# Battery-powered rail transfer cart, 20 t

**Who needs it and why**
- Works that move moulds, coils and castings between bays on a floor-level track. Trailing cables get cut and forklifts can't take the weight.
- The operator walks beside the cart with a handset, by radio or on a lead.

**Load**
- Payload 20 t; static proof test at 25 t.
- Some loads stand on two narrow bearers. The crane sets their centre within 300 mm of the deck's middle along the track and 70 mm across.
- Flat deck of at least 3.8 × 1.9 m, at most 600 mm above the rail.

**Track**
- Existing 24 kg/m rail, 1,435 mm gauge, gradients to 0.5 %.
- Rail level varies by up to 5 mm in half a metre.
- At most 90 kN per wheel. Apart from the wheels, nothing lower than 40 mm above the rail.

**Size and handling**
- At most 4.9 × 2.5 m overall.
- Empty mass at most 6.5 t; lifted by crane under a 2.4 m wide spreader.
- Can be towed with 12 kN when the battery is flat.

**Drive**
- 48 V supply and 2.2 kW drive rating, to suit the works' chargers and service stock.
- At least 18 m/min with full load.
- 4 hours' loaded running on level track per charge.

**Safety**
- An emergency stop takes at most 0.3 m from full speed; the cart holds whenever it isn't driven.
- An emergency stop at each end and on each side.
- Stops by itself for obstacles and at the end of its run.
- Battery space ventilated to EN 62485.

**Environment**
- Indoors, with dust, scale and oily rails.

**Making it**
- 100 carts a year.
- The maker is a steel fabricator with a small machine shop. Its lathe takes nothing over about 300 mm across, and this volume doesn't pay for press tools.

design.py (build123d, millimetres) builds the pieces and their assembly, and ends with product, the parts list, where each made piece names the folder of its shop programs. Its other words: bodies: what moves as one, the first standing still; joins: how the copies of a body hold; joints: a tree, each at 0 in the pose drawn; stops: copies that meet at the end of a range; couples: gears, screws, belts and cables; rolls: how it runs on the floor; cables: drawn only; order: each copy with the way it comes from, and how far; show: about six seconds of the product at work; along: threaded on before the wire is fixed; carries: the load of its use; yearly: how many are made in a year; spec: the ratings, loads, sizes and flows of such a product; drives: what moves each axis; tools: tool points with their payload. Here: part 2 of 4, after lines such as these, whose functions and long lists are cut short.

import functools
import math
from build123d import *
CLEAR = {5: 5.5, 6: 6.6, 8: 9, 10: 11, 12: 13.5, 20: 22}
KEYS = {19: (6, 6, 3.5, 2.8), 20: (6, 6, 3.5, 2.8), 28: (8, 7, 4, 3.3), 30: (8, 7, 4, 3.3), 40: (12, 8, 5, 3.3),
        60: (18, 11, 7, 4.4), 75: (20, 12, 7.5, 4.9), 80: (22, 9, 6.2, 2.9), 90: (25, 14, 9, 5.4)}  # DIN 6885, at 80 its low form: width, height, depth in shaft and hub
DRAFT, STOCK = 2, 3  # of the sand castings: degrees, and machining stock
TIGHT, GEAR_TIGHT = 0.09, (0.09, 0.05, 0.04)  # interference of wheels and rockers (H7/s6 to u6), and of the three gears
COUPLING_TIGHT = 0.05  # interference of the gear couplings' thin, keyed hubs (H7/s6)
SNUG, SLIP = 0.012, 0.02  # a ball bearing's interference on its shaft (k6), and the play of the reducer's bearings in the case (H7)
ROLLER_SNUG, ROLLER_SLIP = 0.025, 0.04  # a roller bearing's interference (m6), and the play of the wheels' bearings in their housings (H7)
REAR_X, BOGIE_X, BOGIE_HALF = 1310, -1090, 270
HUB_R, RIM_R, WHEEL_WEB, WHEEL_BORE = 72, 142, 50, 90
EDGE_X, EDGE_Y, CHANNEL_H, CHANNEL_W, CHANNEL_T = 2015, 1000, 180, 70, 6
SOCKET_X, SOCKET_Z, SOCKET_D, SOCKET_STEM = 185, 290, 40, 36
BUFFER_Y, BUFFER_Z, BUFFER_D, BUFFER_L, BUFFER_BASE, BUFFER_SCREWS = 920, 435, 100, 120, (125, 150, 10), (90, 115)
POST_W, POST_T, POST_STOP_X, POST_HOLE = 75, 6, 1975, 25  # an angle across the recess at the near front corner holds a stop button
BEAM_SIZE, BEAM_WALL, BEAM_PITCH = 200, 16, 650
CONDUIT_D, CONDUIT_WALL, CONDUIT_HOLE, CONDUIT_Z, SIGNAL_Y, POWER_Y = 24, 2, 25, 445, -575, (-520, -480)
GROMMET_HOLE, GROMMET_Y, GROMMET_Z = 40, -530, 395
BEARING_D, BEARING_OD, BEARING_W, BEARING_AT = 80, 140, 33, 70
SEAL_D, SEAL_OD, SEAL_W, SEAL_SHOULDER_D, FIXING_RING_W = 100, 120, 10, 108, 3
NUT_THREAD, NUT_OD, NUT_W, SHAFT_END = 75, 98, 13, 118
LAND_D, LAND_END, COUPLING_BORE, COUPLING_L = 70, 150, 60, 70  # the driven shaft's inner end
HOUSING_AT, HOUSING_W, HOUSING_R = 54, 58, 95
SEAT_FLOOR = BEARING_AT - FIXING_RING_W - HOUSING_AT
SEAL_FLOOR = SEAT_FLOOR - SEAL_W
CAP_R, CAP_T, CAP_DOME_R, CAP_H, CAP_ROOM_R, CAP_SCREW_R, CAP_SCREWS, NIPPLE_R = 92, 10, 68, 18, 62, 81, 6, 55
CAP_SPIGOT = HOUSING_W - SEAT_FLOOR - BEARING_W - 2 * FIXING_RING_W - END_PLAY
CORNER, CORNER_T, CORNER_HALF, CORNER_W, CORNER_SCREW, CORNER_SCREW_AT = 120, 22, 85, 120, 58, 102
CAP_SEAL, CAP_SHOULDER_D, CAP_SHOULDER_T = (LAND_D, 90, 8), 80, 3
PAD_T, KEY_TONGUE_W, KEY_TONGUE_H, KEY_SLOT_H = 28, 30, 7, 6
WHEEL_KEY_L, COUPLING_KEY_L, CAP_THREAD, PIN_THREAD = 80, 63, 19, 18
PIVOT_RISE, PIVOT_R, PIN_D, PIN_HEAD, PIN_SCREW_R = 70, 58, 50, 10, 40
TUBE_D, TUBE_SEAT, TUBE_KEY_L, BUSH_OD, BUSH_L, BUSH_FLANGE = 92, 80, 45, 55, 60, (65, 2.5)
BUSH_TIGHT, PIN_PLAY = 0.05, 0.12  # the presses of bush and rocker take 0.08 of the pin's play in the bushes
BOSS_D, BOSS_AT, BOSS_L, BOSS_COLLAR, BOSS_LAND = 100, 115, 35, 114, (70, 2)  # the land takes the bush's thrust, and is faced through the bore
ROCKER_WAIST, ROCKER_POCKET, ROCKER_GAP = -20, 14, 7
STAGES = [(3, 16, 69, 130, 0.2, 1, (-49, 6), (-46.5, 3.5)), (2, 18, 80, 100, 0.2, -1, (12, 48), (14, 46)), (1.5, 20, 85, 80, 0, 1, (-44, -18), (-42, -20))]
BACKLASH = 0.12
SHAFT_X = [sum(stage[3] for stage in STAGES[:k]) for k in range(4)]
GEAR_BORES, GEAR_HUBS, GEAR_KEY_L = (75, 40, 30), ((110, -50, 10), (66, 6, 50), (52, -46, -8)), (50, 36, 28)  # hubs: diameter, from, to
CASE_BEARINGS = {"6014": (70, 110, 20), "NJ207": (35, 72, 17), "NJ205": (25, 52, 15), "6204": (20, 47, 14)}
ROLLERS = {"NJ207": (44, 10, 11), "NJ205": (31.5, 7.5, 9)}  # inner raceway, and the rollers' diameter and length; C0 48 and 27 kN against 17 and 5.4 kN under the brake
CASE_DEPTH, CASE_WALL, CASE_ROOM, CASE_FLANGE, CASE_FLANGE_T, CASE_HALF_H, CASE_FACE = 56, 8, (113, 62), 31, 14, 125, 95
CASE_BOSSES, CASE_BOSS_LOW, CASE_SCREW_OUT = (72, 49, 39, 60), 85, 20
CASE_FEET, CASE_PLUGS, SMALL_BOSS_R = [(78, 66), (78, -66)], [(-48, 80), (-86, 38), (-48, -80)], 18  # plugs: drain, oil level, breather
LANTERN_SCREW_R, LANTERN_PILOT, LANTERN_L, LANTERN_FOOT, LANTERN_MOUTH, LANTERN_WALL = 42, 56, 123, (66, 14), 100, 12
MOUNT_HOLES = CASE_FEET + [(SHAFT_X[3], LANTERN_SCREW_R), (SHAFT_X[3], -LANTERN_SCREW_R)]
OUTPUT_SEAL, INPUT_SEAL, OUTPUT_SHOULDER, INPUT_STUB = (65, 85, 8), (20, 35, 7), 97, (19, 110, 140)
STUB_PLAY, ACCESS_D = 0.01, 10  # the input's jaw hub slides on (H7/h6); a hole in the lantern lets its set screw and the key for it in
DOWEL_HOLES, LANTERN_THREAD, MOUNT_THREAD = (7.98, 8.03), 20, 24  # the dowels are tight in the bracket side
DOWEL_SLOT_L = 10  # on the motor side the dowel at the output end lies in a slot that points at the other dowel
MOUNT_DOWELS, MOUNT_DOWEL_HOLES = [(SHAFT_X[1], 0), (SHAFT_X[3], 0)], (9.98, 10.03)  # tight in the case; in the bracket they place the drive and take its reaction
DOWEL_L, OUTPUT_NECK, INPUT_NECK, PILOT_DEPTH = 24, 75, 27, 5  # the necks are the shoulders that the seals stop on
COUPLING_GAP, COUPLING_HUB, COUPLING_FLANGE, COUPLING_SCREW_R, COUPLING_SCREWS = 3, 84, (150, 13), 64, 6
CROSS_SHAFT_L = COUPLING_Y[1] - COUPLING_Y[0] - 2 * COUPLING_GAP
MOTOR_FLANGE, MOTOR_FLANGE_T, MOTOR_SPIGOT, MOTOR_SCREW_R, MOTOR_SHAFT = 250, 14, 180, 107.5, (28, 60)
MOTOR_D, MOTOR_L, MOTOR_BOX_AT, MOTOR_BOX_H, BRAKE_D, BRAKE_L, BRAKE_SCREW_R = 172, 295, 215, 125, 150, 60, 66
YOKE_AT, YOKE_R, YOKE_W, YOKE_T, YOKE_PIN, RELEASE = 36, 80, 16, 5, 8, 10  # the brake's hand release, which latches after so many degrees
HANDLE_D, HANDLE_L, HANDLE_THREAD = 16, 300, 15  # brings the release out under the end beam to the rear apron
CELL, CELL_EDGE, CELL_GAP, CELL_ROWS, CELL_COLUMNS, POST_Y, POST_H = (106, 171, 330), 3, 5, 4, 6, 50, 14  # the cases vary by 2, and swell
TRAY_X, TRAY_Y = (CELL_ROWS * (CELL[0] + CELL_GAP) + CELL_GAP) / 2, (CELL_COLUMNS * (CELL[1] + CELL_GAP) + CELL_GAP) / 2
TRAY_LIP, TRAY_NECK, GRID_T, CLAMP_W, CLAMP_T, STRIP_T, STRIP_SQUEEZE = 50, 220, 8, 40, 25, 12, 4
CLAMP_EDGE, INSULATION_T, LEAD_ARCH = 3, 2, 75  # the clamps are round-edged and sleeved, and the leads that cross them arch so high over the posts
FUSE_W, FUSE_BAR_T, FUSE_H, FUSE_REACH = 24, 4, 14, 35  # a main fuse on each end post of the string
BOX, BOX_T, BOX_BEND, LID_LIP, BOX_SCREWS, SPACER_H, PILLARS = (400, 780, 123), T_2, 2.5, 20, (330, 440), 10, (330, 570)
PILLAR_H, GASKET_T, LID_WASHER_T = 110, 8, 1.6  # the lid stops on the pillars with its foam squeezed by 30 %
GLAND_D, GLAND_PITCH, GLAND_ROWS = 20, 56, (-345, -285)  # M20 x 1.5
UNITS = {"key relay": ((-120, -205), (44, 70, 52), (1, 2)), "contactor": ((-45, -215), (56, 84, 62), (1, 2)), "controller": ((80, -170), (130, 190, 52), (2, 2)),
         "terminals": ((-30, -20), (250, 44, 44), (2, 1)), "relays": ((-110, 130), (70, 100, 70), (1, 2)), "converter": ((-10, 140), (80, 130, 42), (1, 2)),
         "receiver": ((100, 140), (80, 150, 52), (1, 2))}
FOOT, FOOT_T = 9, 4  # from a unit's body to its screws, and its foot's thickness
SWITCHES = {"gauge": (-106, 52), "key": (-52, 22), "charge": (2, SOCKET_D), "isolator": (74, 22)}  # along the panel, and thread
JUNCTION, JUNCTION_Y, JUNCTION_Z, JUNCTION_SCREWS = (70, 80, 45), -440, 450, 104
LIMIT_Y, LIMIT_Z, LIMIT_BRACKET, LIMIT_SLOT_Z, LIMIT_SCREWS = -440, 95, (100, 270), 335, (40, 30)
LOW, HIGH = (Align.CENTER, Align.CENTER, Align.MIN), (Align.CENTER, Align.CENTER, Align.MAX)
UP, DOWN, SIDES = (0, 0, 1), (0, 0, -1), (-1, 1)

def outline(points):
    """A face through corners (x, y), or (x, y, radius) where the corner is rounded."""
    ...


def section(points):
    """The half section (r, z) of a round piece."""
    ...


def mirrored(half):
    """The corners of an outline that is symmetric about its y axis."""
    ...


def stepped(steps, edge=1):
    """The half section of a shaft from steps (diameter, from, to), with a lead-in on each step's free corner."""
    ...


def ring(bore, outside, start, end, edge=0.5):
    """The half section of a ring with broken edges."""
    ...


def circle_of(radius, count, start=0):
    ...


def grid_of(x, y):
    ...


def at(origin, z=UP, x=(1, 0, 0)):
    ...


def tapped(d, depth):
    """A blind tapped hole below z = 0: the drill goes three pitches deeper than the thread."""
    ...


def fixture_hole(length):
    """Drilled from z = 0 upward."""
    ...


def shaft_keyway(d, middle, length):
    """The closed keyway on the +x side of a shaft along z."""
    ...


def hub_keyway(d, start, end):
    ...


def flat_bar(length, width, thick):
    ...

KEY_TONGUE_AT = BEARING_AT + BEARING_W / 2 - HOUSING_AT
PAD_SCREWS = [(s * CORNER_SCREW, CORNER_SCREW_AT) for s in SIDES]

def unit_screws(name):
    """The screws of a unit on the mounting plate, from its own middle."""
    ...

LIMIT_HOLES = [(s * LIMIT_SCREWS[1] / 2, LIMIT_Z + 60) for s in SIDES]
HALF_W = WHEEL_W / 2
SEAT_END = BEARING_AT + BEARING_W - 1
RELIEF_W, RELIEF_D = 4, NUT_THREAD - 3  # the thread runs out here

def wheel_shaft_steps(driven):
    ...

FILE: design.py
def wheel_shaft(driven):
    with BuildPart() as shaft:
        revolve(section(stepped(wheel_shaft_steps(driven))), Axis.Z)
        for s in SIDES:
            revolve(section([(r / 2, s * z) for r, z in ((RELIEF_D, SEAT_END), (NUT_THREAD + 1, SEAT_END), (NUT_THREAD + 1, SEAT_END + RELIEF_W), (RELIEF_D, SEAT_END + RELIEF_W))]),
                    Axis.Z, mode=Mode.SUBTRACT)
        add(shaft_keyway(WHEEL_BORE, 0, WHEEL_KEY_L), mode=Mode.SUBTRACT)
        if driven:
            add(shaft_keyway(COUPLING_BORE, -LAND_END - COUPLING_L / 2, COUPLING_KEY_L), mode=Mode.SUBTRACT)
    return shaft.part


def make_driven_shaft():
    return wheel_shaft(True)


def make_idle_shaft():
    return wheel_shaft(False)


def turned(points):
    with BuildPart() as piece:
        revolve(section(points), Axis.Z)
    return piece.part


SPACER_SECTION = ring(BEARING_D + 0.1, SEAL_D, HALF_W, BEARING_AT, 1)


def make_wheel_spacer():
    return turned(SPACER_SECTION)


def bearing_seat():
    """What is cut out of a housing for seal, bearing and the cap's screws."""
    neck, a, b = SEAL_SHOULDER_D / 2, SEAL_OD / 2, (BEARING_OD + ROLLER_SLIP) / 2
    with BuildPart() as seat:
        revolve(section([(0, 0), (neck + 1, 0), (neck, 1), (neck, SEAL_FLOOR), (a, SEAL_FLOOR), (a, SEAT_FLOOR - 1), (a + 1, SEAT_FLOOR),
                         (b, SEAT_FLOOR), (b, HOUSING_W - 1), (b + 1, HOUSING_W), (0, HOUSING_W)]), Axis.Z)
        with Locations(*[(x, y, HOUSING_W) for x, y in circle_of(CAP_SCREW_R, CAP_SCREWS)]):
            add(tapped(8, CAP_THREAD))
    return seat.part


def cored_seat():
    """The stepped hole that a housing is cast with."""
    a, b = SEAL_SHOULDER_D / 2 - STOCK, BEARING_OD / 2 - STOCK
    with BuildPart() as hole:
        revolve(section([(0, -STOCK), (a - 1, -STOCK), (a, SEAT_FLOOR + STOCK, 3), (b - 1.5, SEAT_FLOOR + STOCK, 3), (b, HOUSING_W + STOCK), (0, HOUSING_W + STOCK)]), Axis.Z)
    return hole.part


def make_corner_casting():
    pad, inner, toe = CORNER + 2 * STOCK, CORNER - CORNER_T - STOCK - 1, -CORNER_HALF - 4
    with BuildPart() as casting:
        with BuildSketch(Plane.XY.offset(-STOCK)):
            add(outline([(toe, pad, 8), (toe, 0), (0, toe), (pad, toe, 8), (pad, pad, 40)]))
            Circle(HOUSING_R + 2)
        extrude(amount=CORNER_W + 2 * STOCK, taper=1.5)
        with BuildPart(mode=Mode.SUBTRACT) as room:  # leaves the two flanges standing beyond the bearing
            extrude(Plane.XY.offset(HOUSING_W + STOCK) * outline([(-CORNER, -CORNER), (inner, -CORNER), (inner, inner, 12), (-CORNER, inner)]), CORNER_W, UP, taper=-2)
            fillet(room.edges().group_by(Axis.Z)[0], 4)
        add(cored_seat(), mode=Mode.SUBTRACT)
    return casting.part


PAD_FACES = [at((0, CORNER, 0), (0, -1, 0)), at((CORNER, 0, 0), (-1, 0, 0), (0, -1, 0))]  # in the housing; their z points at the shaft


def make_corner_housing():
    inner = CORNER - CORNER_T
    with BuildPart() as housing:
        add(make_corner_casting())
        Box(2 * CORNER, 2 * CORNER, CORNER_W, align=LOW, mode=Mode.INTERSECT)
        extrude(Plane.XY.offset(HOUSING_W) * outline([(-CORNER, -CORNER), (inner, -CORNER), (inner, inner, 10), (-CORNER, inner)]), CORNER_W, UP, mode=Mode.SUBTRACT)
        add(bearing_seat(), mode=Mode.SUBTRACT)
        with Locations(*PAD_FACES):
            with Locations((0, KEY_TONGUE_AT)):
                Box(3 * CORNER, KEY_TONGUE_W, KEY_SLOT_H, align=LOW, mode=Mode.SUBTRACT)
            with Locations(*PAD_SCREWS):
                Cylinder(CLEAR[20] / 2, CORNER_T, align=LOW, mode=Mode.SUBTRACT)
    return housing.part


def rocker_outline(grow):
    """Two bearing bosses and the pivot boss, joined by straight backs and an arched belly."""
    big, small = HOUSING_R + grow, PIVOT_R + grow
    normal = math.atan2(-PIVOT_RISE, BOGIE_HALF) + math.acos((small - big) / math.hypot(BOGIE_HALF, PIVOT_RISE))
    back = [(small * math.cos(normal), PIVOT_RISE + small * math.sin(normal)), (BOGIE_HALF + big * math.cos(normal), big * math.sin(normal))]
    drop = ROCKER_WAIST - grow  # the belly is one arc, tangent to both bosses
    arch = (BOGIE_HALF ** 2 + drop ** 2 - big ** 2) / (2 * (big + drop))
    foot = (BOGIE_HALF * arch / (arch + big), (drop - arch) * big / (arch + big))
    with BuildSketch() as face:
        with BuildLine():
            top, shoulder, heel = ((-x, y) for x, y in (*back, foot))
            Line(back[1], back[0])
            ThreePointArc(back[0], (0, PIVOT_RISE + small), top)
            Line(top, shoulder)
            ThreePointArc(shoulder, (-BOGIE_HALF - big, 0), heel)
            ThreePointArc(heel, (0, drop), foot)
            ThreePointArc(foot, (BOGIE_HALF + big, 0), back[1])
        make_face()
    return face.sketch


ROCKER_POCKET_CORNERS = [(72, -2), (165, -30), (172, 86), (72, 98)]
ROCKER_FIXTURE = [(s * x, y) for s in SIDES for x, y in ((98, 70), (142, 10))]


def make_rocker_casting():
    with BuildPart() as casting:
        extrude(Plane.XY.offset(-STOCK) * rocker_outline(0), HOUSING_W + 2 * STOCK, UP, taper=1.5)
        for s in SIDES:
            with BuildPart(mode=Mode.SUBTRACT) as pocket:  # lightens the arm
                extrude(Plane.YX.offset(-HOUSING_W - STOCK) * outline([(y, s * x, 16) for x, y in ROCKER_POCKET_CORNERS]), ROCKER_POCKET + STOCK, taper=8)
                fillet(pocket.edges().group_by(Axis.Z)[0], 6)
        with Locations((-BOGIE_HALF, 0), (BOGIE_HALF, 0)):
            add(cored_seat(), mode=Mode.SUBTRACT)
        with Locations((0, PIVOT_RISE, -STOCK)):
            Cone(TUBE_SEAT / 2 - STOCK - 2, TUBE_SEAT / 2 - STOCK, HOUSING_W + 2 * STOCK, align=LOW, mode=Mode.SUBTRACT)
    return casting.part


def make_rocker():
    r = TUBE_SEAT / 2
    with BuildPart() as rocker:
        add(make_rocker_casting())
        Box(4 * BOGIE_HALF, 2 * BOGIE_HALF, HOUSING_W, align=LOW, mode=Mode.INTERSECT)
        with Locations((-BOGIE_HALF, 0), (BOGIE_HALF, 0)):
            add(bearing_seat(), mode=Mode.SUBTRACT)
        with Locations((0, PIVOT_RISE)):
            add(turned([(0, 0), (r + 1, 0), (r, 1), (r, HOUSING_W - 1), (r + 1, HOUSING_W), (0, HOUSING_W)]), mode=Mode.SUBTRACT)
            add(hub_keyway(TUBE_SEAT, 0, HOUSING_W), rotation=(0, 0, 90), mode=Mode.SUBTRACT)  # on top, where the boss bears no load
        with Locations(*ROCKER_FIXTURE):
            add(fixture_hole(HOUSING_W), mode=Mode.SUBTRACT)
    return rocker.part


TUBE_END = HOUSING_AT + HOUSING_W
TUBE_STEPS = [(TUBE_SEAT + TIGHT, -TUBE_END, -HOUSING_AT), (TUBE_D, -HOUSING_AT, HOUSING_AT), (TUBE_SEAT + TIGHT, HOUSING_AT, TUBE_END)]
TUBE_BORE = [(BUSH_OD / 2 + 1, TUBE_END), (BUSH_OD / 2, TUBE_END - 1), (BUSH_OD / 2, TUBE_END - BUSH_L - 2), (BUSH_OD / 2 - 1.5, TUBE_END - BUSH_L - 2)]
TUBE_SECTION = stepped(TUBE_STEPS)[1:-1] + TUBE_BORE + [(r, -z) for r, z in reversed(TUBE_BORE)]
TUBE_KEYS = [(TUBE_SEAT, s * (HOUSING_AT + TUBE_END) / 2, TUBE_KEY_L) for s in SIDES]


def make_pivot_tube():
    """Its two keyways lie in one line, and clock the bogie's rockers to each other."""
    with BuildPart() as tube:
        revolve(section(TUBE_SECTION), Axis.Z)
        for keyway in TUBE_KEYS:
            add(shaft_keyway(*keyway), mode=Mode.SUBTRACT)
    return tube.part


PIN_END = BOSS_AT + BOSS_L
PIN_STEPS = [(BOSS_D, -PIN_END - PIN_HEAD, -PIN_END), (PIN_D - PIN_PLAY, -PIN_END, PIN_END + 2)]


def make_pivot_pin():
    with BuildPart() as pin:
        revolve(section(stepped(PIN_STEPS, 1.5)), Axis.Z)
        with Locations(*[(x, y, -PIN_END) for x, y in circle_of(PIN_SCREW_R, 2)]):
            Hole(CLEAR[8] / 2, PIN_HEAD)
    return pin.part


def cap_section(through):
    """z = 0 is the housing's face; the through cap has a seat with a shoulder for its seal."""
    spigot, seal, floor = BEARING_OD / 2 - 0.05, CAP_SEAL[1] / 2, CAP_H - CAP_SEAL[2]
    roof = floor - CAP_SHOULDER_T * through
    middle = [(seal + 1, CAP_H), (seal, CAP_H - 1), (seal, floor), (CAP_SHOULDER_D / 2, floor), (CAP_SHOULDER_D / 2, roof)] if through else [(0, CAP_H), (0, roof)]
    return [(CAP_ROOM_R, -CAP_SPIGOT), (spigot - 1, -CAP_SPIGOT), (spigot, 1 - CAP_SPIGOT), (spigot, 0), (CAP_R, 0), (CAP_R, CAP_T - 1), (CAP_R - 1, CAP_T),
            (CAP_DOME_R, CAP_T), (CAP_DOME_R, CAP_H - 3), (CAP_DOME_R - 3, CAP_H), *middle, (CAP_ROOM_R, roof)]


def cap(through):
    with BuildPart() as cover:
        revolve(section(cap_section(through)), Axis.Z)
        with PolarLocations(CAP_SCREW_R, CAP_SCREWS):
            Hole(CLEAR[8] / 2)
        with Locations(circle_of(NIPPLE_R, 1, 225)[0] if through else (0, 0)):
            Hole(6 / 2)  # M6 for the grease nipple
    return cover.part


def make_blind_cap():
    return cap(False)


def make_through_cap():
    return cap(True)


# ======== Reducer


def gear_sizes(stage, pinion):
    """Module, teeth, helix angle, shift, pitch radius, and the face's ends."""
    module, small, large, centres, shift, hand, *faces = STAGES[stage]
    helix, way = math.degrees(math.acos(module * (small + large) / (2 * centres))), 1 if pinion else -1
    teeth = small if pinion else large
    return module, teeth, way * hand * helix, way * shift, centres * teeth / (small + large), *faces[not pinion]


def tip_d(stage, pinion):
    module, _, _, shift, radius, _, _ = gear_sizes(stage, pinion)
    return round(2 * (radius + module * (1 + shift)), 2)


def twist(stage, pinion, z):
    """Degrees that the teeth have turned at z."""
    _, _, helix, _, radius, start, _ = gear_sizes(stage, pinion)
    return math.degrees((z - start) * math.tan(math.radians(helix)) / radius)


def teeth_of(stage, pinion):
    """The toothed face as the hob leaves it: 20 degree involutes on rounded roots, a gap on +x at its lower end."""
    module, teeth, helix, shift, radius, start, end = gear_sizes(stage, pinion)
    lean = math.cos(math.radians(helix))
    press = math.atan(math.tan(math.radians(20)) / lean)
    gap = math.pi * module / lean / 4 - shift * module * math.tan(press) + BACKLASH / 2  # half, on the pitch circle
    nose, deep, tip = 0.2 * module, (1.25 - shift) * module, tip_d(stage, pinion) / 2
    corner = gap - (deep - nose) * math.tan(press) - nose / math.cos(press)

    def left_by(across, below, slope):  # the point of the flank that this point of the hob's edge cuts
        x, y = radius - below, below * slope
        return math.hypot(x, y), math.atan2(y, x) + (across - y) / radius

    flank = [left_by(corner + nose * math.sin(a), deep - nose + nose * math.cos(a), math.tan(a)) for a in map(math.radians, (0, 25, 45, 60))]
    base, foot = radius * math.cos(press), flank[-1][0] + 0.3 * module
    for r in (max(foot, base + 0.05) + (tip - max(foot, base + 0.05)) * k / 4 for k in range(5)):
        a = math.acos(base / r)
        flank.append((r, gap / radius + math.tan(a) - a - math.tan(press) + press))
    edges, step = [], 2 * math.pi / teeth
    for k in range(teeth):
        rise, fall, on = ([Vector(r * math.cos(j * step + s * a), r * math.sin(j * step + s * a), start) for r, a in flank] for j, s in ((k, 1), (k + 1, -1), (k + 1, 1)))
        crest, root = (Vector(r * math.cos(j * step), r * math.sin(j * step), start) for r, j in ((tip, k + 0.5), (flank[0][0], k + 1)))
        edges += [Edge.make_spline(rise), Edge.make_three_point_arc(rise[-1], crest, fall[-1]), Edge.make_spline(fall[::-1]), Edge.make_three_point_arc(fall[0], root, on[0])]
    return Solid.extrude_linear_with_rotation(Face(Wire(edges)), (0, 0, start), (0, 0, end - start), twist(stage, pinion, end))


def gear(stage):
    hub, low, high = GEAR_HUBS[stage]
    bore = GEAR_BORES[stage] / 2
    with BuildPart() as wheel:
        add(teeth_of(stage, False))
        with Locations((0, 0, low)):
            Cylinder(hub / 2, high - low, align=LOW)
        revolve(section([(0, low), (bore + 1, low), (bore, low + 1), (bore, high - 1), (bore + 1, high), (0, high)]), Axis.Z, mode=Mode.SUBTRACT)
        add(hub_keyway(GEAR_BORES[stage], low, high), mode=Mode.SUBTRACT)
    return wheel.part


def make_output_gear():
    return gear(0)


def make_second_gear():
    return gear(1)


def make_first_gear():
    return gear(2)


BEARING_ENDS = [CASE_DEPTH + width for _, _, width in CASE_BEARINGS.values()]
JOURNALS = [bore + (ROLLER_SNUG if name in ROLLERS else SNUG) for name, (bore, _, _) in CASE_BEARINGS.items()]
GEAR_SEATS = [bore + tight for bore, tight in zip(GEAR_BORES, GEAR_TIGHT)]
GEAR_KEY_AT = [(low + high) / 2 for _, low, high in GEAR_HUBS]
OUTPUT_END = [(JOURNALS[0], CASE_DEPTH, BEARING_ENDS[0]), (OUTPUT_SEAL[0], BEARING_ENDS[0], OUTPUT_SHOULDER), (COUPLING_BORE + COUPLING_TIGHT, OUTPUT_SHOULDER, OUTPUT_SHOULDER + COUPLING_L)]
SHAFT_STEPS = [  # output, third, second and input shaft; None stands for the pinion
    [*[(d, -b, -a) for d, a, b in reversed(OUTPUT_END)], (GEAR_SEATS[0], -CASE_DEPTH, GEAR_HUBS[0][2]), (86, GEAR_HUBS[0][2], 22), (78, 22, CASE_DEPTH), *OUTPUT_END],
    [(JOURNALS[1], -BEARING_ENDS[1], -CASE_DEPTH), (41, -CASE_DEPTH, STAGES[0][6][0]), None, (GEAR_SEATS[1], STAGES[0][6][1], CASE_DEPTH), (JOURNALS[1], CASE_DEPTH, BEARING_ENDS[1])],
    [(JOURNALS[2], -BEARING_ENDS[2], -CASE_DEPTH), (GEAR_SEATS[2], -CASE_DEPTH, GEAR_HUBS[2][2]), (32, GEAR_HUBS[2][2], STAGES[1][6][0]), None,
     (31, STAGES[1][6][1], CASE_DEPTH), (JOURNALS[2], CASE_DEPTH, BEARING_ENDS[2])],
    [(INPUT_STUB[0] - STUB_PLAY, -INPUT_STUB[2], -INPUT_STUB[1]), (JOURNALS[3], -INPUT_STUB[1], -CASE_DEPTH), (26, -CASE_DEPTH, STAGES[2][6][0]), None,
     (26, STAGES[2][6][1], CASE_DEPTH), (JOURNALS[3], CASE_DEPTH, BEARING_ENDS[3])]]
SHAFT_KEYS = [[(GEAR_BORES[0], GEAR_KEY_AT[0], GEAR_KEY_L[0]), *[(COUPLING_BORE, s * (OUTPUT_SHOULDER + COUPLING_L / 2), COUPLING_KEY_L) for s in SIDES]],
              [(GEAR_BORES[1], GEAR_KEY_AT[1], GEAR_KEY_L[1])], [(GEAR_BORES[2], GEAR_KEY_AT[2], GEAR_KEY_L[2])], [(INPUT_STUB[0], -sum(INPUT_STUB[1:]) / 2, 20)]]


def reducer_shaft(k):
    steps = SHAFT_STEPS[k]
    with BuildPart() as shaft:
        revolve(section(stepped([step or (steps[j - 1][0] + 0.2, *STAGES[k - 1][6]) for j, step in enumerate(steps)], 0.5)), Axis.Z)
        for keyway in SHAFT_KEYS[k]:
            add(shaft_keyway(*keyway), mode=Mode.SUBTRACT)
        if k:
            add(teeth_of(k - 1, True))
    return shaft.part


def make_output_shaft():
    return reducer_shaft(0)


def make_third_shaft():
    return reducer_shaft(1)


def make_second_shaft():
    return reducer_shaft(2)


def make_input_shaft():
    return reducer_shaft(3)


PLUG_FACE = CASE_DEPTH + CASE_WALL + 7
CASE_SLOPE = math.asin((CASE_ROOM[0] - CASE_ROOM[1]) / SHAFT_X[3])


def case_point(out, x=None, end=0, angle=None):
    """A point that lies out beyond the case's room: on the straight side at x, or round an end at an angle."""
    if angle is None:
        return x + (CASE_ROOM[0] + out - x * math.sin(CASE_SLOPE)) * math.sin(CASE_SLOPE), (CASE_ROOM[0] + out - x * math.sin(CASE_SLOPE)) * math.cos(CASE_SLOPE)
    return end * SHAFT_X[3] + (CASE_ROOM[end] + out) * math.cos(math.radians(angle)), (CASE_ROOM[end] + out) * math.sin(math.radians(angle))


def case_outline(out):
    (a, b), (c, d) = case_point(out, 0), case_point(out, SHAFT_X[3])
    with BuildSketch() as face:
        with BuildLine():
            ThreePointArc((a, b), (-CASE_ROOM[0] - out, 0), (a, -b))
            Line((a, -b), (c, -d))
            ThreePointArc((c, -d), (SHAFT_X[3] + CASE_ROOM[1] + out, 0), (c, d))
            Line((c, d), (a, b))
        make_face()
    return face.sketch


CASE_SCREWS = [(round(x, 1), round(s * y, 1)) for x, y in (case_point(CASE_SCREW_OUT, angle=160), case_point(CASE_SCREW_OUT, angle=123), case_point(CASE_SCREW_OUT, 120),
                                                           case_point(CASE_SCREW_OUT, 250), case_point(CASE_SCREW_OUT, end=1, angle=40)) for s in SIDES]
CASE_FIXTURE = [(round(x), s * round(y)) for x, y in (case_point(CASE_SCREW_OUT, angle=142), case_point(CASE_SCREW_OUT, SHAFT_X[3])) for s in SIDES]
CASE_DOWELS = [case_point(CASE_SCREW_OUT, angle=180), case_point(CASE_SCREW_OUT, end=1, angle=0)]
CORE_NECK_R = OUTPUT_NECK / 2 - STOCK - 1


def case_room():
    """What the core leaves hollow: the room for the gears, and the output bore."""
    with BuildPart() as room:
        extrude(Plane.XY.offset(-STOCK) * case_outline(0), CASE_DEPTH + STOCK, UP, taper=DRAFT)
        fillet(room.edges().group_by(Axis.Z)[-1], 4)
        revolve(section([(0, CASE_DEPTH), (50, CASE_DEPTH), (49, BEARING_ENDS[0] - STOCK, 3), (CORE_NECK_R + 1, BEARING_ENDS[0] - STOCK, 3), (CORE_NECK_R, CASE_FACE + STOCK), (0, CASE_FACE + STOCK)]), Axis.Z)
    return room.part


def make_case_casting():
    """One casting serves both halves; z = 0 is the joint."""
    floor = CASE_DEPTH + CASE_WALL
    with BuildPart() as casting:
        extrude(Plane.XY.offset(-STOCK) * case_outline(CASE_FLANGE), CASE_FLANGE_T + STOCK, UP, taper=DRAFT)
        extrude(Plane.XY.offset(CASE_FLANGE_T) * case_outline(CASE_WALL), floor - CASE_FLANGE_T, UP, taper=DRAFT)
        fillet(casting.edges().group_by(Axis.Z)[-1], 8)
        fillet(casting.faces().filter_by(Plane.XY).group_by(Axis.Z)[1][0].inner_wires()[0].edges(), 3)
        extrude(Plane.XY.offset(-STOCK) * outline(mirrored([(600, -CASE_HALF_H), (600, CASE_HALF_H)])), 2 * floor, UP, taper=DRAFT, mode=Mode.INTERSECT)
        for x, y, radius, top in [*[(x, 0, r, CASE_BOSS_LOW if k == 2 else CASE_FACE + STOCK) for k, (x, r) in enumerate(zip(SHAFT_X, CASE_BOSSES))],
                                  *[(x, y, SMALL_BOSS_R, CASE_FACE + STOCK) for x, y in CASE_FEET], *[(x, y, SMALL_BOSS_R, PLUG_FACE + STOCK) for x, y in CASE_PLUGS]]:
            with Locations((x, y)):
                add(turned([(0, floor - 2), (radius + 3.2, floor - 2), (radius + 3, floor), (radius, floor, 3), (radius - (top - floor) * 0.05, top), (0, top)]))
        add(case_room(), mode=Mode.SUBTRACT)
    return casting.part


def case_bores(motor_side):
    """For each shaft its bore's steps (diameter, depth from the joint), from the inside out."""
    bores = [[(outside + SLIP, end + 0.1), (outside - 10, end + (2 if k else 1))] for k, ((_, outside, _), end) in enumerate(zip(CASE_BEARINGS.values(), BEARING_ENDS))]
    bores[0].append((OUTPUT_NECK, CASE_FACE + 1))
    if motor_side:
        bores[3].append((INPUT_NECK, CASE_FACE + 1))
    return bores


def seal_seats(motor_side):
    """The seats that take two seals each from outside: place, diameter, mouth and floor."""
    seats = [(SHAFT_X[0], OUTPUT_SEAL, CASE_FACE), (SHAFT_X[3], INPUT_SEAL, CASE_FACE - PILOT_DEPTH)]
    return [(x, outside, mouth, mouth - 2 * width) for x, (_, outside, width), mouth in seats[:1 + motor_side]]


def case_half(motor_side):
    with BuildPart() as half:
        add(make_case_casting())
        Box(4 * SHAFT_X[3], 2 * SHAFT_X[3], CASE_FACE, align=LOW, mode=Mode.INTERSECT)
        for x, steps in zip(SHAFT_X, case_bores(motor_side)):
            with Locations((x, 0, CASE_DEPTH - 1)):
                for d, depth in steps:
                    Cylinder(d / 2, depth - CASE_DEPTH + 1, align=LOW, mode=Mode.SUBTRACT)
                Cone(steps[0][0] / 2 + 2, steps[0][0] / 2, 2, align=LOW, mode=Mode.SUBTRACT)  # lead-in
        for x, d, mouth, floor in seal_seats(motor_side):
            with Locations((x, 0)):
                add(turned([(0, floor), (d / 2, floor), (d / 2, mouth - 1), (d / 2 + 1, mouth), (0, mouth)]), mode=Mode.SUBTRACT)
        for places, d in ((CASE_SCREWS, CLEAR[8] if motor_side else 8), (CASE_DOWELS[motor_side:], DOWEL_HOLES[motor_side])):
            with Locations(*places):
                Cylinder(d / 2, CASE_FLANGE_T + 1, align=LOW, mode=Mode.SUBTRACT)
        with Locations(*CASE_FIXTURE):
            add(fixture_hole(CASE_FLANGE_T + 1), mode=Mode.SUBTRACT)
        if motor_side:
            with BuildSketch():
                with Locations(CASE_DOWELS[0]):
                    SlotOverall(DOWEL_SLOT_L, DOWEL_HOLES[1])
            extrude(amount=CASE_FLANGE_T + 1, mode=Mode.SUBTRACT)
            with Locations(*[(x, y, CASE_FLANGE_T - 1) for x, y in CASE_SCREWS]):
                Cylinder(7, 4, align=LOW, mode=Mode.SUBTRACT)  # spot faces
            with Locations((SHAFT_X[3], 0, CASE_FACE)):
                Cylinder(LANTERN_PILOT / 2, PILOT_DEPTH, align=HIGH, mode=Mode.SUBTRACT)
                with Locations(*circle_of(LANTERN_SCREW_R, 4, 45)):
                    add(tapped(10, LANTERN_THREAD), mode=Mode.SUBTRACT)
        else:
            with Locations(*[(x, y, CASE_FACE) for x, y in MOUNT_HOLES]):
                add(tapped(12, MOUNT_THREAD), mode=Mode.SUBTRACT)
            with Locations(*[(x, y, CASE_FACE) for x, y in MOUNT_DOWELS]):
                Cylinder(MOUNT_DOWEL_HOLES[0] / 2, DOWEL_L / 2, align=HIGH, mode=Mode.SUBTRACT)
            with Locations(*[(x, y, PLUG_FACE) for x, y in CASE_PLUGS]):
                Cylinder(SMALL_BOSS_R + 1, STOCK + 1, align=LOW, mode=Mode.SUBTRACT)
                Cylinder(16 / 2, 18, align=HIGH, mode=Mode.SUBTRACT)  # M16 x 1.5
    return half.part


def make_motor_side_case():
    return case_half(True)


def make_bracket_side_case():
    return case_half(False)


JAW_D, JAW_HUB, JAW_SCREW_AT = 55, INPUT_STUB[2] - INPUT_STUB[1], -15
LANTERN_FLANGE_AT, LANTERN_BORE, ACCESS_AT = LANTERN_L - 16, 40, INPUT_STUB[2] + JAW_SCREW_AT - CASE_FACE
LANTERN_CORE = [(LANTERN_MOUTH - LANTERN_WALL - 3, LANTERN_L + STOCK), (LANTERN_FOOT[0] + STOCK - LANTERN_WALL - 2, LANTERN_FOOT[1] + STOCK, 4), (LANTERN_BORE / 2 - STOCK, LANTERN_FOOT[1] + STOCK),
                (LANTERN_BORE / 2 - STOCK - 1, -4 - STOCK)]


def make_lantern_casting():
    """z = 0 lies on the reducer, the motor's flange at the top."""
    foot, rim = LANTERN_FOOT[0] + STOCK, MOTOR_FLANGE / 2 + STOCK
    with BuildPart() as casting:
        revolve(section([(foot - 1, -4 - STOCK), (foot, 24, 10), (LANTERN_MOUTH - 8, LANTERN_FLANGE_AT, 4), (rim, LANTERN_FLANGE_AT, 3), (rim + 1, LANTERN_L + STOCK), *LANTERN_CORE]), Axis.Z)
    return casting.part


LANTERN_OUTSIDE = [(LANTERN_BORE / 2, -4), (LANTERN_PILOT / 2 - 1, -4), (LANTERN_PILOT / 2 - 0.03, -3), (LANTERN_PILOT / 2 - 0.03, 0), (LANTERN_FOOT[0], 0), (LANTERN_FOOT[0], 22),
                   (LANTERN_FOOT[0] + 6, 22)]
LANTERN_INSIDE = [(MOTOR_SPIGOT / 2 + 1, LANTERN_L), (MOTOR_SPIGOT / 2 + 0.02, LANTERN_L - 1), (MOTOR_SPIGOT / 2 + 0.02, LANTERN_L - 5), (52, LANTERN_L - 5), (52, LANTERN_FOOT[1]),
                  (LANTERN_BORE / 2, LANTERN_FOOT[1])]

def make_lantern():
    rim = MOTOR_FLANGE / 2
    with BuildPart() as lantern:
        add(make_lantern_casting())
        revolve(section([*LANTERN_OUTSIDE, (rim, 22), (rim, LANTERN_L), *LANTERN_INSIDE]), Axis.Z, mode=Mode.INTERSECT)
        with Locations(*[(x, y, LANTERN_FOOT[1]) for x, y in circle_of(LANTERN_SCREW_R, 4, 45)]):
            Cylinder(CLEAR[10] / 2, LANTERN_FOOT[1], align=HIGH, mode=Mode.SUBTRACT)
        with Locations(*[(x, y, LANTERN_L) for x, y in circle_of(MOTOR_SCREW_R, 4, 45)]):
            Cylinder(12 / 2, 18, align=HIGH, mode=Mode.SUBTRACT)  # M12
        with Locations(at((0, 0, ACCESS_AT), (1, 0, 0), UP)):
            Cylinder(ACCESS_D / 2, rim, align=LOW, mode=Mode.SUBTRACT)
    return lantern.part


CROSS_SHAFT_KEYS = [(COUPLING_BORE, s * (CROSS_SHAFT_L - COUPLING_L) / 2, COUPLING_KEY_L) for s in SIDES]
CROSS_SHAFT_STEPS = [(COUPLING_BORE + COUPLING_TIGHT, -CROSS_SHAFT_L / 2, COUPLING_L - CROSS_SHAFT_L / 2), (68, COUPLING_L - CROSS_SHAFT_L / 2, CROSS_SHAFT_L / 2 - COUPLING_L),
                     (COUPLING_BORE + COUPLING_TIGHT, CROSS_SHAFT_L / 2 - COUPLING_L, CROSS_SHAFT_L / 2)]


def make_cross_shaft():
    with BuildPart() as shaft:
        revolve(section(stepped(CROSS_SHAFT_STEPS)), Axis.Z)
        for keyway in CROSS_SHAFT_KEYS:
            add(shaft_keyway(*keyway), mode=Mode.SUBTRACT)
    return shaft.part


# ======== Bought parts, modelled simply

HEADS = {5: (8.5, 4), 6: (10, 5), 8: (13, 6), 10: (16, 8), 12: (18, 10), 20: (30, 17)}  # ISO 4762: head, and its socket


def cap_screw(d, length):
    head, socket = HEADS[d]
    with BuildPart() as screw:
        revolve(section([(0, -length), (d / 2 - 0.6, -length), (d / 2, 0.6 - length), (d / 2, 0), (head / 2, 0), (head / 2, 0.9 * d), (0.44 * head, d), (0, d)]), Axis.Z)
        with BuildSketch(Plane.XY.offset(d)):
            RegularPolygon(socket / 2, 6, major_radius=False)
        extrude(amount=-0.55 * d, mode=Mode.SUBTRACT)
    return screw.part


def make_plate_screw():
    with BuildPart() as screw:
        revolve(section([(0, -8), (1.9, -8), (2.5, -7.4), (2.5, 0), (4.75, 0), (4.75, 0.4), (4.3, 1.1), (1.9, 2.75), (0, 2.75)]), Axis.Z)
        with BuildSketch(Plane.XY.offset(2.75)):
            RegularPolygon(1.5, 6, major_radius=False)
        extrude(amount=-1.5, mode=Mode.SUBTRACT)
    return screw.part


def parallel_key(d, length):
    with BuildPart() as key:
        with BuildSketch():
            SlotOverall(length, KEYS[d][0])
        extrude(amount=KEYS[d][1])
        chamfer(key.edges().group_by(Axis.Z)[-1], 0.4)
    return key.part


def make_roller_bearing_inner():
    """The inner ring with its two rows of barrel rollers."""
    r, w = BEARING_D / 2, BEARING_W
    return turned([(r, 1), (r + 1, 0), (r + 7, 0), (r + 7, 2), (r + 20, 2, 2), (r + 22.4, w / 2 - 1.5), (r + 10, w / 2 - 1), (r + 10, w / 2 + 1), (r + 22.4, w / 2 + 1.5),
                   (r + 20, w - 2, 2), (r + 7, w - 2), (r + 7, w), (r + 1, w), (r, w - 1)])


def make_roller_bearing_outer():
    r, w = BEARING_OD / 2, BEARING_W
    return turned([(r, 1), (r - 1, 0), (r - 10.2, 0), (r - 7.5, w / 2 - 1.5), (r - 7.5, w / 2 + 1.5), (r - 10.2, w), (r - 1, w), (r, w - 1)])


def ball_bearing(name, outer):
    """The inner ring carries its balls, drawn as a ridge that runs in the outer ring's groove."""
    bore, outside, width = CASE_BEARINGS[name]
    track, r, edge = bore / 2 + 0.16 * (outside - bore) + 0.05 * outer, (outside if outer else bore) / 2, -0.5 if outer else 0.5
    race = [(track, width), (track, 0.75 * width), (track + 0.2 * width, 0.6 * width), (track + 0.2 * width, 0.4 * width), (track, 0.25 * width), (track, 0)]
    return turned([(r + edge, 0), (r, 0.5), (r, width - 0.5), (r + edge, width), *race])


def cylindrical_bearing(name, outer):
    """Form NJ: the outer ring carries the rollers, and the inner ring's one rib, at z = 0, takes the teeth's thrust."""
    (bore, outside, width), (raceway, roller, length) = CASE_BEARINGS[name], ROLLERS[name]
    r, track, rib, play = (outside if outer else bore) / 2, raceway / 2, (width - length) / 2, 0.03
    if outer:
        lip = track + 0.8 * roller
        return turned([(r - 0.5, 0), (r, 0.5), (r, width - 0.5), (r - 0.5, width), (lip, width), (lip, width - rib), (track + play, width - rib), (track + play, rib + play), (lip, rib + play), (lip, 0)])
    return turned([(r + 0.5, 0), (r, 0.5), (r, width - 0.5), (r + 0.5, width), (track - 0.5, width), (track, width - 1.5), (track, rib), (track + 0.2 * roller, rib), (track + 0.2 * roller, 0)])


def lip_seal(d, outside, width):
    """DIN 3760 A: the air side on z = 0."""
    r, h = d / 2, (outside - d) / 2
    return turned([(r + 0.93 * h, 0), (r + h, 0.1 * width), (r + h, 0.9 * width), (r + 0.93 * h, width), (r + 0.74 * h, width), (r + 0.74 * h, 0.28 * width),
                   (r + 0.35 * h, 0.28 * width), (r + 0.35 * h, 0.95 * width), (r + 0.2 * h, 0.95 * width), (r, 0.72 * width), (r + 0.2 * h, 0.28 * width), (r + 0.2 * h, 0)])


def make_locknut():
    with BuildPart() as nut:
        revolve(section([(NUT_THREAD / 2, 0), (NUT_OD / 2 - 4, 0), (NUT_OD / 2, 3), (NUT_OD / 2, NUT_W), (NUT_THREAD / 2, NUT_W)]), Axis.Z)
        with PolarLocations(NUT_OD / 2, 4):
            Box(7, 8, 3 * NUT_W, mode=Mode.SUBTRACT)
    return nut.part


def make_fixing_ring():
    return turned(ring(BEARING_OD - 14, BEARING_OD - 0.3, 0, FIXING_RING_W, 0.3))


def make_pivot_bush():
    (flange, thick), r = BUSH_FLANGE, (BUSH_OD + BUSH_TIGHT) / 2
    return turned([(PIN_D / 2 + 0.02, -BUSH_L + thick), (r - 0.5, -BUSH_L + thick), (r, 1 - BUSH_L + thick), (r, 0), (flange / 2, 0), (flange / 2, thick), (PIN_D / 2 + 1, thick), (PIN_D / 2 + 0.02, thick - 1)])


def grease_nipple(angled):
    with BuildPart() as nipple:
        Cylinder(3, 5.5, align=HIGH)
        with BuildSketch():
            RegularPolygon(4.5 if angled else 3.5, 4 if angled else 6, major_radius=False, rotation=45 * angled)
        extrude(amount=10 if angled else 3)
        with Locations(at((4.5, 0, 6), (1, 0, 0), UP) if angled else at((0, 0, 3))):
            add(turned([(0, 0), (2.2, 0), (2.2, 3), (3.25, 4.5), (2, 7.5), (0, 7.5)]))
    return nipple.part


def make_oil_plug():
    with BuildPart() as plug:
        revolve(section([(0, -12), (8, -12), (8, 0), (10.5, 0), (10.5, 3), (0, 3)]), Axis.Z)
        with BuildSketch(Plane.XY.offset(3)):
            RegularPolygon(4, 6, major_radius=False)
        extrude(amount=-7.5, mode=Mode.SUBTRACT)
    return plug.part


def hexagon_plug(front):
    """An M16 x 1.5 plug with a 22 mm hexagon; front is the half section of what stands on it."""
    with BuildPart() as plug:
        revolve(section([(0, -10), (8, -10), (8, 7), *front, (0, front[-1][1])]), Axis.Z)
        with BuildSketch():
            RegularPolygon(11, 6, major_radius=False)
        extrude(amount=7)
    return plug.part


def make_sight_glass():
    return hexagon_plug([(7, 8)])


def make_breather():
    return hexagon_plug([(8, 9), (10, 9), (10, 17, 2)])


SET_SCREW_L = 10


def make_set_screw():
    with BuildPart() as screw:
        revolve(section([(0, -SET_SCREW_L), (1.9, -SET_SCREW_L), (2.5, 0.6 - SET_SCREW_L), (2.5, 0), (0, 0)]), Axis.Z)
        with BuildSketch():
            RegularPolygon(1.25, 6, major_radius=False)
        extrude(amount=-3, mode=Mode.SUBTRACT)
    return screw.part


def dowel(d):
    return turned(stepped([(d, 0, DOWEL_L)], 0.8))


def coupling_half(rigid):
    """z = 0 is the flange's joint. The rigid half is one solid hub with a tapped flange; the flexible one is a crowned hub in its toothed sleeve.
    A cross shaft carries the two flexible halves, and so floats on two hinges between the rigid halves on the reducer and the wheel."""
    (flange, thick), bore, hub = COUPLING_FLANGE, COUPLING_BORE / 2, COUPLING_HUB / 2
    end = COUPLING_GAP + COUPLING_L
    back = [(hub, thick, 6)] if rigid else [(55, thick), (55, 38), (51, 42), (hub, 42)]
    with BuildPart() as half:
        revolve(section([(bore, COUPLING_GAP), (45, COUPLING_GAP), (45, 0), (flange / 2, 0), (flange / 2, thick), *back, (hub, end), (bore + 1, end), (bore, end - 1)]), Axis.Z)
        add(hub_keyway(COUPLING_BORE, 0, end), mode=Mode.SUBTRACT)
        with PolarLocations(COUPLING_SCREW_R, COUPLING_SCREWS):
            Hole(5 if rigid else 5.1)
    return half.part


JAW_GAP = CASE_FACE + LANTERN_L - MOTOR_SHAFT[1] - INPUT_STUB[2]


def jaws(start, count, span, low, high):
    with BuildPart() as ring_of:
        for k in range(count):
            revolve(Rot(0, 0, start + 360 * k / count) * section([(15, low), (JAW_D / 2, low), (JAW_D / 2, high), (15, high)]), Axis.Z, span)
    return ring_of.part


def jaw_hub(bore):
    with BuildPart() as hub:
        Cylinder(JAW_D / 2, JAW_HUB, align=HIGH)
        Hole(bore / 2)
        add(hub_keyway(bore, -JAW_HUB, 0), mode=Mode.SUBTRACT)
        add(jaws(15, 3, 30, 0, JAW_GAP - 2))
        with Locations(at((0, 0, JAW_SCREW_AT), (1, 0, 0), UP)):
            Cylinder(5 / 2, JAW_D, align=LOW, mode=Mode.SUBTRACT)  # M5, over the key
    return hub.part


def make_jaw_spider():
    with BuildPart() as spider:
        add(jaws(45, 6, 30, 2, JAW_GAP - 2))
        add(turned(ring(18, 30, 2, JAW_GAP - 2)))
        with Locations(*[(x, y, JAW_GAP / 2) for x, y in circle_of(22, 6, 60)]):
            Cylinder(2, JAW_GAP - 0.2)  # pips that keep it midway between the hubs
    return spider.part


ARMATURE = [(MOTOR_SHAFT[0], -MOTOR_SHAFT[1], -4), (30, -4, 45), (104, 45, 195), (30, 195, 215), (64, 215, 260), (30, 260, MOTOR_L), (20, MOTOR_L, MOTOR_L + 40)]
MOTOR_KEYS = [(MOTOR_SHAFT[0], -MOTOR_SHAFT[1] / 2 - 1, 50), (20, MOTOR_L + 20, 20)]
MOTOR_STUDS = [(s * 18, MOTOR_BOX_H, MOTOR_BOX_AT) for s in SIDES]


def make_motor():
    """The frame with magnets, end shields, brush caps and terminal box; z = 0 is the flange's face, y is up."""
    r = MOTOR_D / 2
    with BuildPart() as motor:
        revolve(section([(15.05, -4), (MOTOR_SPIGOT / 2 - 1, -4), (MOTOR_SPIGOT / 2, -3), (MOTOR_SPIGOT / 2, 0), (MOTOR_FLANGE / 2, 0), (MOTOR_FLANGE / 2, MOTOR_FLANGE_T),
                         (r, MOTOR_FLANGE_T, 4), (r, MOTOR_L, 6), (15.05, MOTOR_L), (15.05, MOTOR_L - 24), (r - 10, MOTOR_L - 24), (r - 10, 195), (53, 195), (53, 45), (r - 10, 45),
                         (r - 10, 22), (15.05, 22)]), Axis.Z)
        for x, y in circle_of(1, 2) + circle_of(1, 1, 270):
            with Locations(at((32.1 * x, 32.1 * y, 238), (x, y, 0), UP)):
                Box(25, 12, r - 36, align=LOW)  # carbon brush in its holder
                with Locations((0, 0, r - 40)):
                    Cylinder(17, 18, align=LOW)  # its screw cap
        with Locations(at((0, r - 9, MOTOR_BOX_AT), (0, 1, 0))):
            Box(74, 70, MOTOR_BOX_H - r - 1, align=LOW)
        with Locations(*[at(stud, (0, 1, 0)) for stud in MOTOR_STUDS]):
            Cylinder(9, 10, align=HIGH)
        with Locations(*[(x, y, MOTOR_FLANGE_T) for x, y in circle_of(MOTOR_SCREW_R, 4, 45)]):
            Cylinder(14.5 / 2, MOTOR_FLANGE_T, align=HIGH, mode=Mode.SUBTRACT)
        with Locations(*[(x, y, MOTOR_L) for x, y in circle_of(BRAKE_SCREW_R, 3, 30)]):
            Cylinder(3, 16, align=HIGH, mode=Mode.SUBTRACT)
    return motor.part


def make_armature():
    with BuildPart() as armature:
        revolve(section(stepped(ARMATURE)), Axis.Z)
        for keyway in MOTOR_KEYS:
            add(shaft_keyway(*keyway), mode=Mode.SUBTRACT)
    return armature.part


def make_brake():
    """Friction flange, armature plate and coil body."""
    r = BRAKE_D / 2
    with BuildPart() as brake:
        revolve(section([(24, 0), (r, 0), (r, BRAKE_L, 3), (24, BRAKE_L), (24, 18), (59, 18), (59, 8), (24, 8)]), Axis.Z)
        with Locations(*[at((0, s * (r - 4), YOKE_AT), (0, s, 0)) for s in SIDES]):
            Cylinder(YOKE_PIN / 2 + 0.05, 4, align=LOW, mode=Mode.SUBTRACT)
        with Locations(*circle_of(BRAKE_SCREW_R, 3, 30)):
            Hole(3.2)
    return brake.part


HANDLE_AT = YOKE_R + 20


def make_brake_lever():
    """The hand release's yoke: it swings on two pins about y, and has an M10 stud for its handle on +x."""
    out = YOKE_R + YOKE_T
    with BuildPart() as lever:
        with BuildSketch():
            Circle(out)
            Circle(YOKE_R, mode=Mode.SUBTRACT)
            with Locations((-YOKE_W / 2, 0)):
                Rectangle(2 * out, 2 * out, align=(Align.MIN, Align.CENTER), mode=Mode.INTERSECT)
        extrude(amount=YOKE_W / 2, both=True)
        with Locations(*[at((0, s * (YOKE_R + 1), 0), (0, s, 0)) for s in SIDES]):
            Cylinder(YOKE_PIN / 2, YOKE_R + 5 - BRAKE_D / 2, align=HIGH)
        with Locations(at((HANDLE_AT, 0, 0), (1, 0, 0), UP)):
            Cylinder(HANDLE_D / 2 - 1, HANDLE_AT - YOKE_R - 1, align=HIGH)
            Cylinder(10 / 2, HANDLE_THREAD - 1, align=LOW)
    return lever.part


def make_release_handle():
    with BuildPart() as handle:
        with BuildSketch(Plane.YZ):
            Circle(HANDLE_D / 2)
        extrude(amount=HANDLE_L)
        with Locations(at((0, 0, 0), (-1, 0, 0), UP)):
            add(tapped(10, HANDLE_THREAD), mode=Mode.SUBTRACT)
    return handle.part


def make_brake_disc():
    with BuildPart() as disc:
        revolve(section([(10, 6), (21, 6), (21, 8.02), (57, 8.02), (57, 17.98), (21, 17.98), (21, 34), (10, 34)]), Axis.Z)
        add(hub_keyway(20, 6, 34), mode=Mode.SUBTRACT)
    return disc.part


def make_cell():
    with BuildPart() as cell:
        Box(*CELL, align=LOW)
        fillet(cell.edges().group_by(Axis.Z)[0], CELL_EDGE)
        with Locations((0, 0, CELL[2])):
            Cylinder(13, 8, align=LOW)  # valve
            with GridLocations(0, 2 * POST_Y, 1, 2):
                Cylinder(11, POST_H, align=LOW)
                Cylinder(8 / 2, POST_H, align=LOW, mode=Mode.SUBTRACT)  # M8
    return cell.part


def make_fuse():
    """A cube fuse on a bar that is screwed to a post at the origin; the lead's lug lies on the cube."""
    with BuildPart() as fuse:
        with BuildSketch():
            with Locations((0, FUSE_REACH / 2)):
                RectangleRounded(FUSE_W, FUSE_REACH + FUSE_W, 3)
            Circle(CLEAR[8] / 2, mode=Mode.SUBTRACT)
        extrude(amount=FUSE_BAR_T)
        with BuildSketch(Plane.XY.offset(FUSE_BAR_T)):
            with Locations((0, FUSE_REACH)):
                RectangleRounded(FUSE_W, FUSE_W, 3)
        extrude(amount=FUSE_H)
    return fuse.part


STRIP_L = 2 * TRAY_Y - 10


def make_clamp_strip():
    return flat_bar(STRIP_L, CLAMP_W, STRIP_T)


def make_clamp_sleeve():
    """An insulating sleeve, which is pushed over a clamp and cemented."""
    with BuildPart() as sleeve:
        with BuildSketch(Plane.YZ):
            RectangleRounded(CLAMP_W + 2 * INSULATION_T, CLAMP_T + 2 * INSULATION_T, CLAMP_EDGE + INSULATION_T)
            RectangleRounded(CLAMP_W, CLAMP_T, CLAMP_EDGE, mode=Mode.SUBTRACT)
        extrude(amount=STRIP_L / 2, both=True)
    return sleeve.part


def make_buffer():
    """A ribbed polyurethane block, bonded to its steel base."""
    r, thick = BUFFER_D / 2, BUFFER_BASE[2]
    ribs = [(x, thick + k * BUFFER_L / 4 + dz) for k in (1, 2, 3) for x, dz in ((r, -5), (r - 5, -2), (r - 5, 2), (r, 5))]
    with BuildPart() as buffer:
        with BuildSketch():
            RectangleRounded(*BUFFER_BASE[:2], 8)
            with Locations(*grid_of(*BUFFER_SCREWS)):
                Circle(CLEAR[12] / 2, mode=Mode.SUBTRACT)
        extrude(amount=thick)
        revolve(section([(0, thick), (r, thick), *ribs, (r, thick + BUFFER_L, 8), (0, thick + BUFFER_L)]), Axis.Z)
    return buffer.part


STEM = 24  # length of a panel device's threaded stem


def panel_device(face, thread=22, stem=STEM):
    """A round device whose front has the half section face, on a threaded stem behind z = 0."""
    return turned([(0, -stem), (thread / 2 - 1, -stem), (thread / 2, 1 - stem), (thread / 2, 0), *face, (0, face[-1][1])])


def make_stop_button():
    return panel_device([(15, 0), (15, 11), (9, 11), (9, 20), (20, 20), (20, 39, 9)], stem=42)


def make_warning_lamp():
    return panel_device([(28, 0), (28, 14), (25, 14), (23, 50, 12)])


def make_obstacle_sensor():
    with BuildPart() as sensor:
        add(panel_device([(15, 0), (15, 5)]))
        with Locations((0, 0, 5)):
            Box(48, 48, 58, align=LOW)
        fillet(sensor.edges().filter_by(Axis.Z).filter_by(lambda e: e.length > 50), 8)
        with Locations((0, 0, 63)):
            Hole(15, 3)
    return sensor.part


def make_key_switch():
    with BuildPart() as switch:
        add(panel_device([(15, 0), (15, 12, 2)], stem=40))
        with Locations((0, 0, 12)):
            Box(2.5, 22, 24, align=LOW)
    return switch.part


def make_battery_gauge():
    return panel_device([(29, 0), (29, 6, 2)], SWITCHES["gauge"][1], 40)


def make_antenna():
    return panel_device([(18, 0), (18, 14, 3), (10, 20), (8, 88, 6)])


def make_charging_socket():
    with BuildPart() as socket:
        add(panel_device([(28, 0), (28, 4), (22, 4), (22, 30)], SOCKET_D, SOCKET_STEM))
        with Locations((0, 0, 30)):
            Hole(19, 24)
    return socket.part


ISOLATOR_STUDS = [(42, s * 16, -30) for s in SIDES]


def knob_spindle(play, length):
    with BuildPart() as spindle:
        Cylinder((12 + play) / 2, length, align=LOW)
        Box(10 + play, 13, length, align=LOW, mode=Mode.INTERSECT)
    return spindle.part


def make_isolator():
    """The switch body lies behind z = 0, its neck comes through the panel."""
    with BuildPart() as switch:
        Box(60, 62, 50, align=HIGH)
        fillet(switch.edges().filter_by(Axis.Z), 10)
        Cylinder(11, 14, align=LOW)
        add(knob_spindle(0, 30))
        with Locations((0, 0, 30)):
            Hole(5 / 2, 12)
        with Locations(*[at(stud, (1, 0, 0), UP) for stud in ISOLATOR_STUDS]):
            Cylinder(7, 13, align=HIGH)
    return switch.part


def make_isolator_knob():
    with BuildPart() as knob:
        Cylinder(18, 10, align=LOW)
        Box(18, 58, 18, align=LOW)
        fillet(knob.edges().group_by(Axis.Z)[-1], 3)
        add(knob_spindle(0.1, 14), mode=Mode.SUBTRACT)
        Hole(CLEAR[5] / 2)
    return knob.part


HOOD = [(-31, 52, 8), (-31, -34, 28), (31, -34, 28), (31, 52, 8)]
HOOD_AT, HOOD_TOP, INSERT_D, INSERT_TOP = 10, 34, 44, 26


def make_pendant_socket():
    with BuildPart() as socket:
        add(panel_device([(INSERT_D / 2, 0), (INSERT_D / 2, INSERT_TOP, 1)], SOCKET_D, SOCKET_STEM))
        extrude(outline(HOOD), HOOD_AT, UP)
    return socket.part


def make_bridging_plug():
    """It caps the socket and closes the pendant's two stop loops while the pendant is off; its latch is at the top."""
    with BuildPart() as plug:
        extrude(Plane.XY.offset(HOOD_AT) * outline(HOOD), HOOD_TOP - HOOD_AT, UP)
        fillet(plug.edges().group_by(Axis.Z)[-1], 5)
        Cylinder(INSERT_D / 2 + 0.1, INSERT_TOP + 0.5, align=LOW, mode=Mode.SUBTRACT)
        with Locations(at((0, 44, HOOD_TOP - 2), (1, 0, 0), UP)):
            Cylinder(7, 44)
    return plug.part


def panel_nut(thread, flats, thick=6):
    with BuildPart() as nut:
        with BuildSketch():
            RegularPolygon(flats / 2, 6, major_radius=False)
            Circle(thread / 2, mode=Mode.SUBTRACT)
        extrude(amount=-thick)
    return nut.part


def make_gland():
    with BuildPart() as gland:
        revolve(section([(6.5, -10), (GLAND_D / 2, -10), (GLAND_D / 2, 0), (12, 0), (12, 26, 5), (6.5, 26)]), Axis.Z)
        with BuildSketch():
            RegularPolygon(12.5, 6, major_radius=False)
            Circle(6.5, mode=Mode.SUBTRACT)
        extrude(amount=6)
    return gland.part


def grommet(thick):
    r = GROMMET_HOLE / 2
    return turned([(r - 4, -3), (r + 4, -3), (r + 4, 0), (r, 0), (r, thick), (r + 4, thick), (r + 4, thick + 3), (r - 4, thick + 3)])


def make_channel_bush():
    """A flanged plastic ring that is pushed into the hole for a stop button's lead; z = 0 is the channel's back."""
    r = POST_HOLE / 2 + 0.04
    return turned([(r - 3, -CHANNEL_T - 1, 1), (r - 0.5, -CHANNEL_T - 1), (r, -CHANNEL_T), (r, 0), (r + 3, 0), (r + 3, 1), (r - 3, 1, 1)])


def tube_bush(d, wall):
    """A plastic ring that is pushed over a tube's end at z = 0, and covers its cut edge."""
    r = d / 2 - 0.04
    return turned([(r, -6), (r + 2, -6), (r + 2, 3, 1), (r - wall - 0.3, 3, 1.5), (r - wall - 0.3, 0), (r, 0)])


def make_hole_plug():
    """A closed grommet, which keeps the battery's gas out of a beam's spare hole."""
    r = CONDUIT_HOLE / 2
    return turned([(0, 0), (r - 3, 0), (r - 3, -BEAM_WALL - 3), (r + 2, -BEAM_WALL - 3), (r + 2, -BEAM_WALL), (r, -BEAM_WALL), (r, 0), (r + 3, 0), (r + 3, 3, 1), (0, 3)])


def unit_terminals(name):
    """Where the wires meet a unit on the mounting plate, from its own middle."""
    _, (length, width, height), _ = UNITS[name]
    spots = {"key relay": [(-9, 22), (9, 22)], "contactor": [(-14, -24), (14, -24), (0, 28), (16, 28)], "controller": [(-45, -70), (-15, -70), (15, -70), (45, -70), (0, 75)],
             "terminals": [((k - 6) * 18, s * 12) for s in SIDES for k in range(13)], "relays": [(-18, -35), (18, -35), (0, -35)], "converter": [(-20, -50), (20, -50), (20, 50)], "receiver": [(0, -60), (-20, 50), (20, 50)]}
    return [(x, y, height + 8) for x, y in spots[name]]


def electric_unit(name):
    _, (length, width, height), (along, across) = UNITS[name]
    with BuildPart() as unit:
        Box(length + 4 * FOOT * (across == 1), width + 4 * FOOT * (across == 2), FOOT_T, align=LOW)
        Box(length, width, height, align=LOW)
        chamfer(unit.edges().group_by(Axis.Z)[-1], 3)
        with Locations(*unit_terminals(name)):
            Cylinder(6, 8, align=HIGH)
        with Locations(*unit_screws(name)):
            Hole(CLEAR[5] / 2)
    return unit.part


def make_pillar():
    with BuildPart() as pillar:
        with BuildSketch():
            RegularPolygon(5, 6, major_radius=False)
        extrude(amount=PILLAR_H)
        Cylinder(3, 10, align=HIGH)
        with Locations((0, 0, PILLAR_H)):
            Hole(3, 16)
    return pillar.part


def make_lid_gasket():
    with BuildPart() as gasket:
        with BuildSketch():
            Rectangle(BOX[0] + 8, BOX[1] + 8)
            Rectangle(BOX[0] - 12, BOX[1] - 12, mode=Mode.SUBTRACT)
        extrude(amount=-GASKET_T)
    return gasket.part


def make_plate_spacer():
    return turned(ring(8.4, 18, 0, SPACER_H, 0.3))


def make_junction_box():
    with BuildPart() as box:
        Box(*JUNCTION, align=LOW)
        fillet(box.edges().filter_by(Axis.Z), 6)
        Box(24, JUNCTION_SCREWS + 22, 6, align=LOW)
        with GridLocations(0, JUNCTION_SCREWS, 1, 2):
            Hole(CLEAR[8] / 2)
    return box.part


LIMIT_BODY = (40, 118, 40)


def make_limit_switch():
    """An inductive switch that looks down at a trip plate beside the rail."""
    with BuildPart() as switch:
        Box(*LIMIT_BODY, align=(Align.CENTER, Align.MIN, Align.MIN))
        chamfer(switch.edges().filter_by(Axis.Z), 2)
        with Locations(*[(x, z - LIMIT_Z, LIMIT_BODY[2]) for x, z in LIMIT_HOLES]):
            Hole(2.7)
    return switch.part
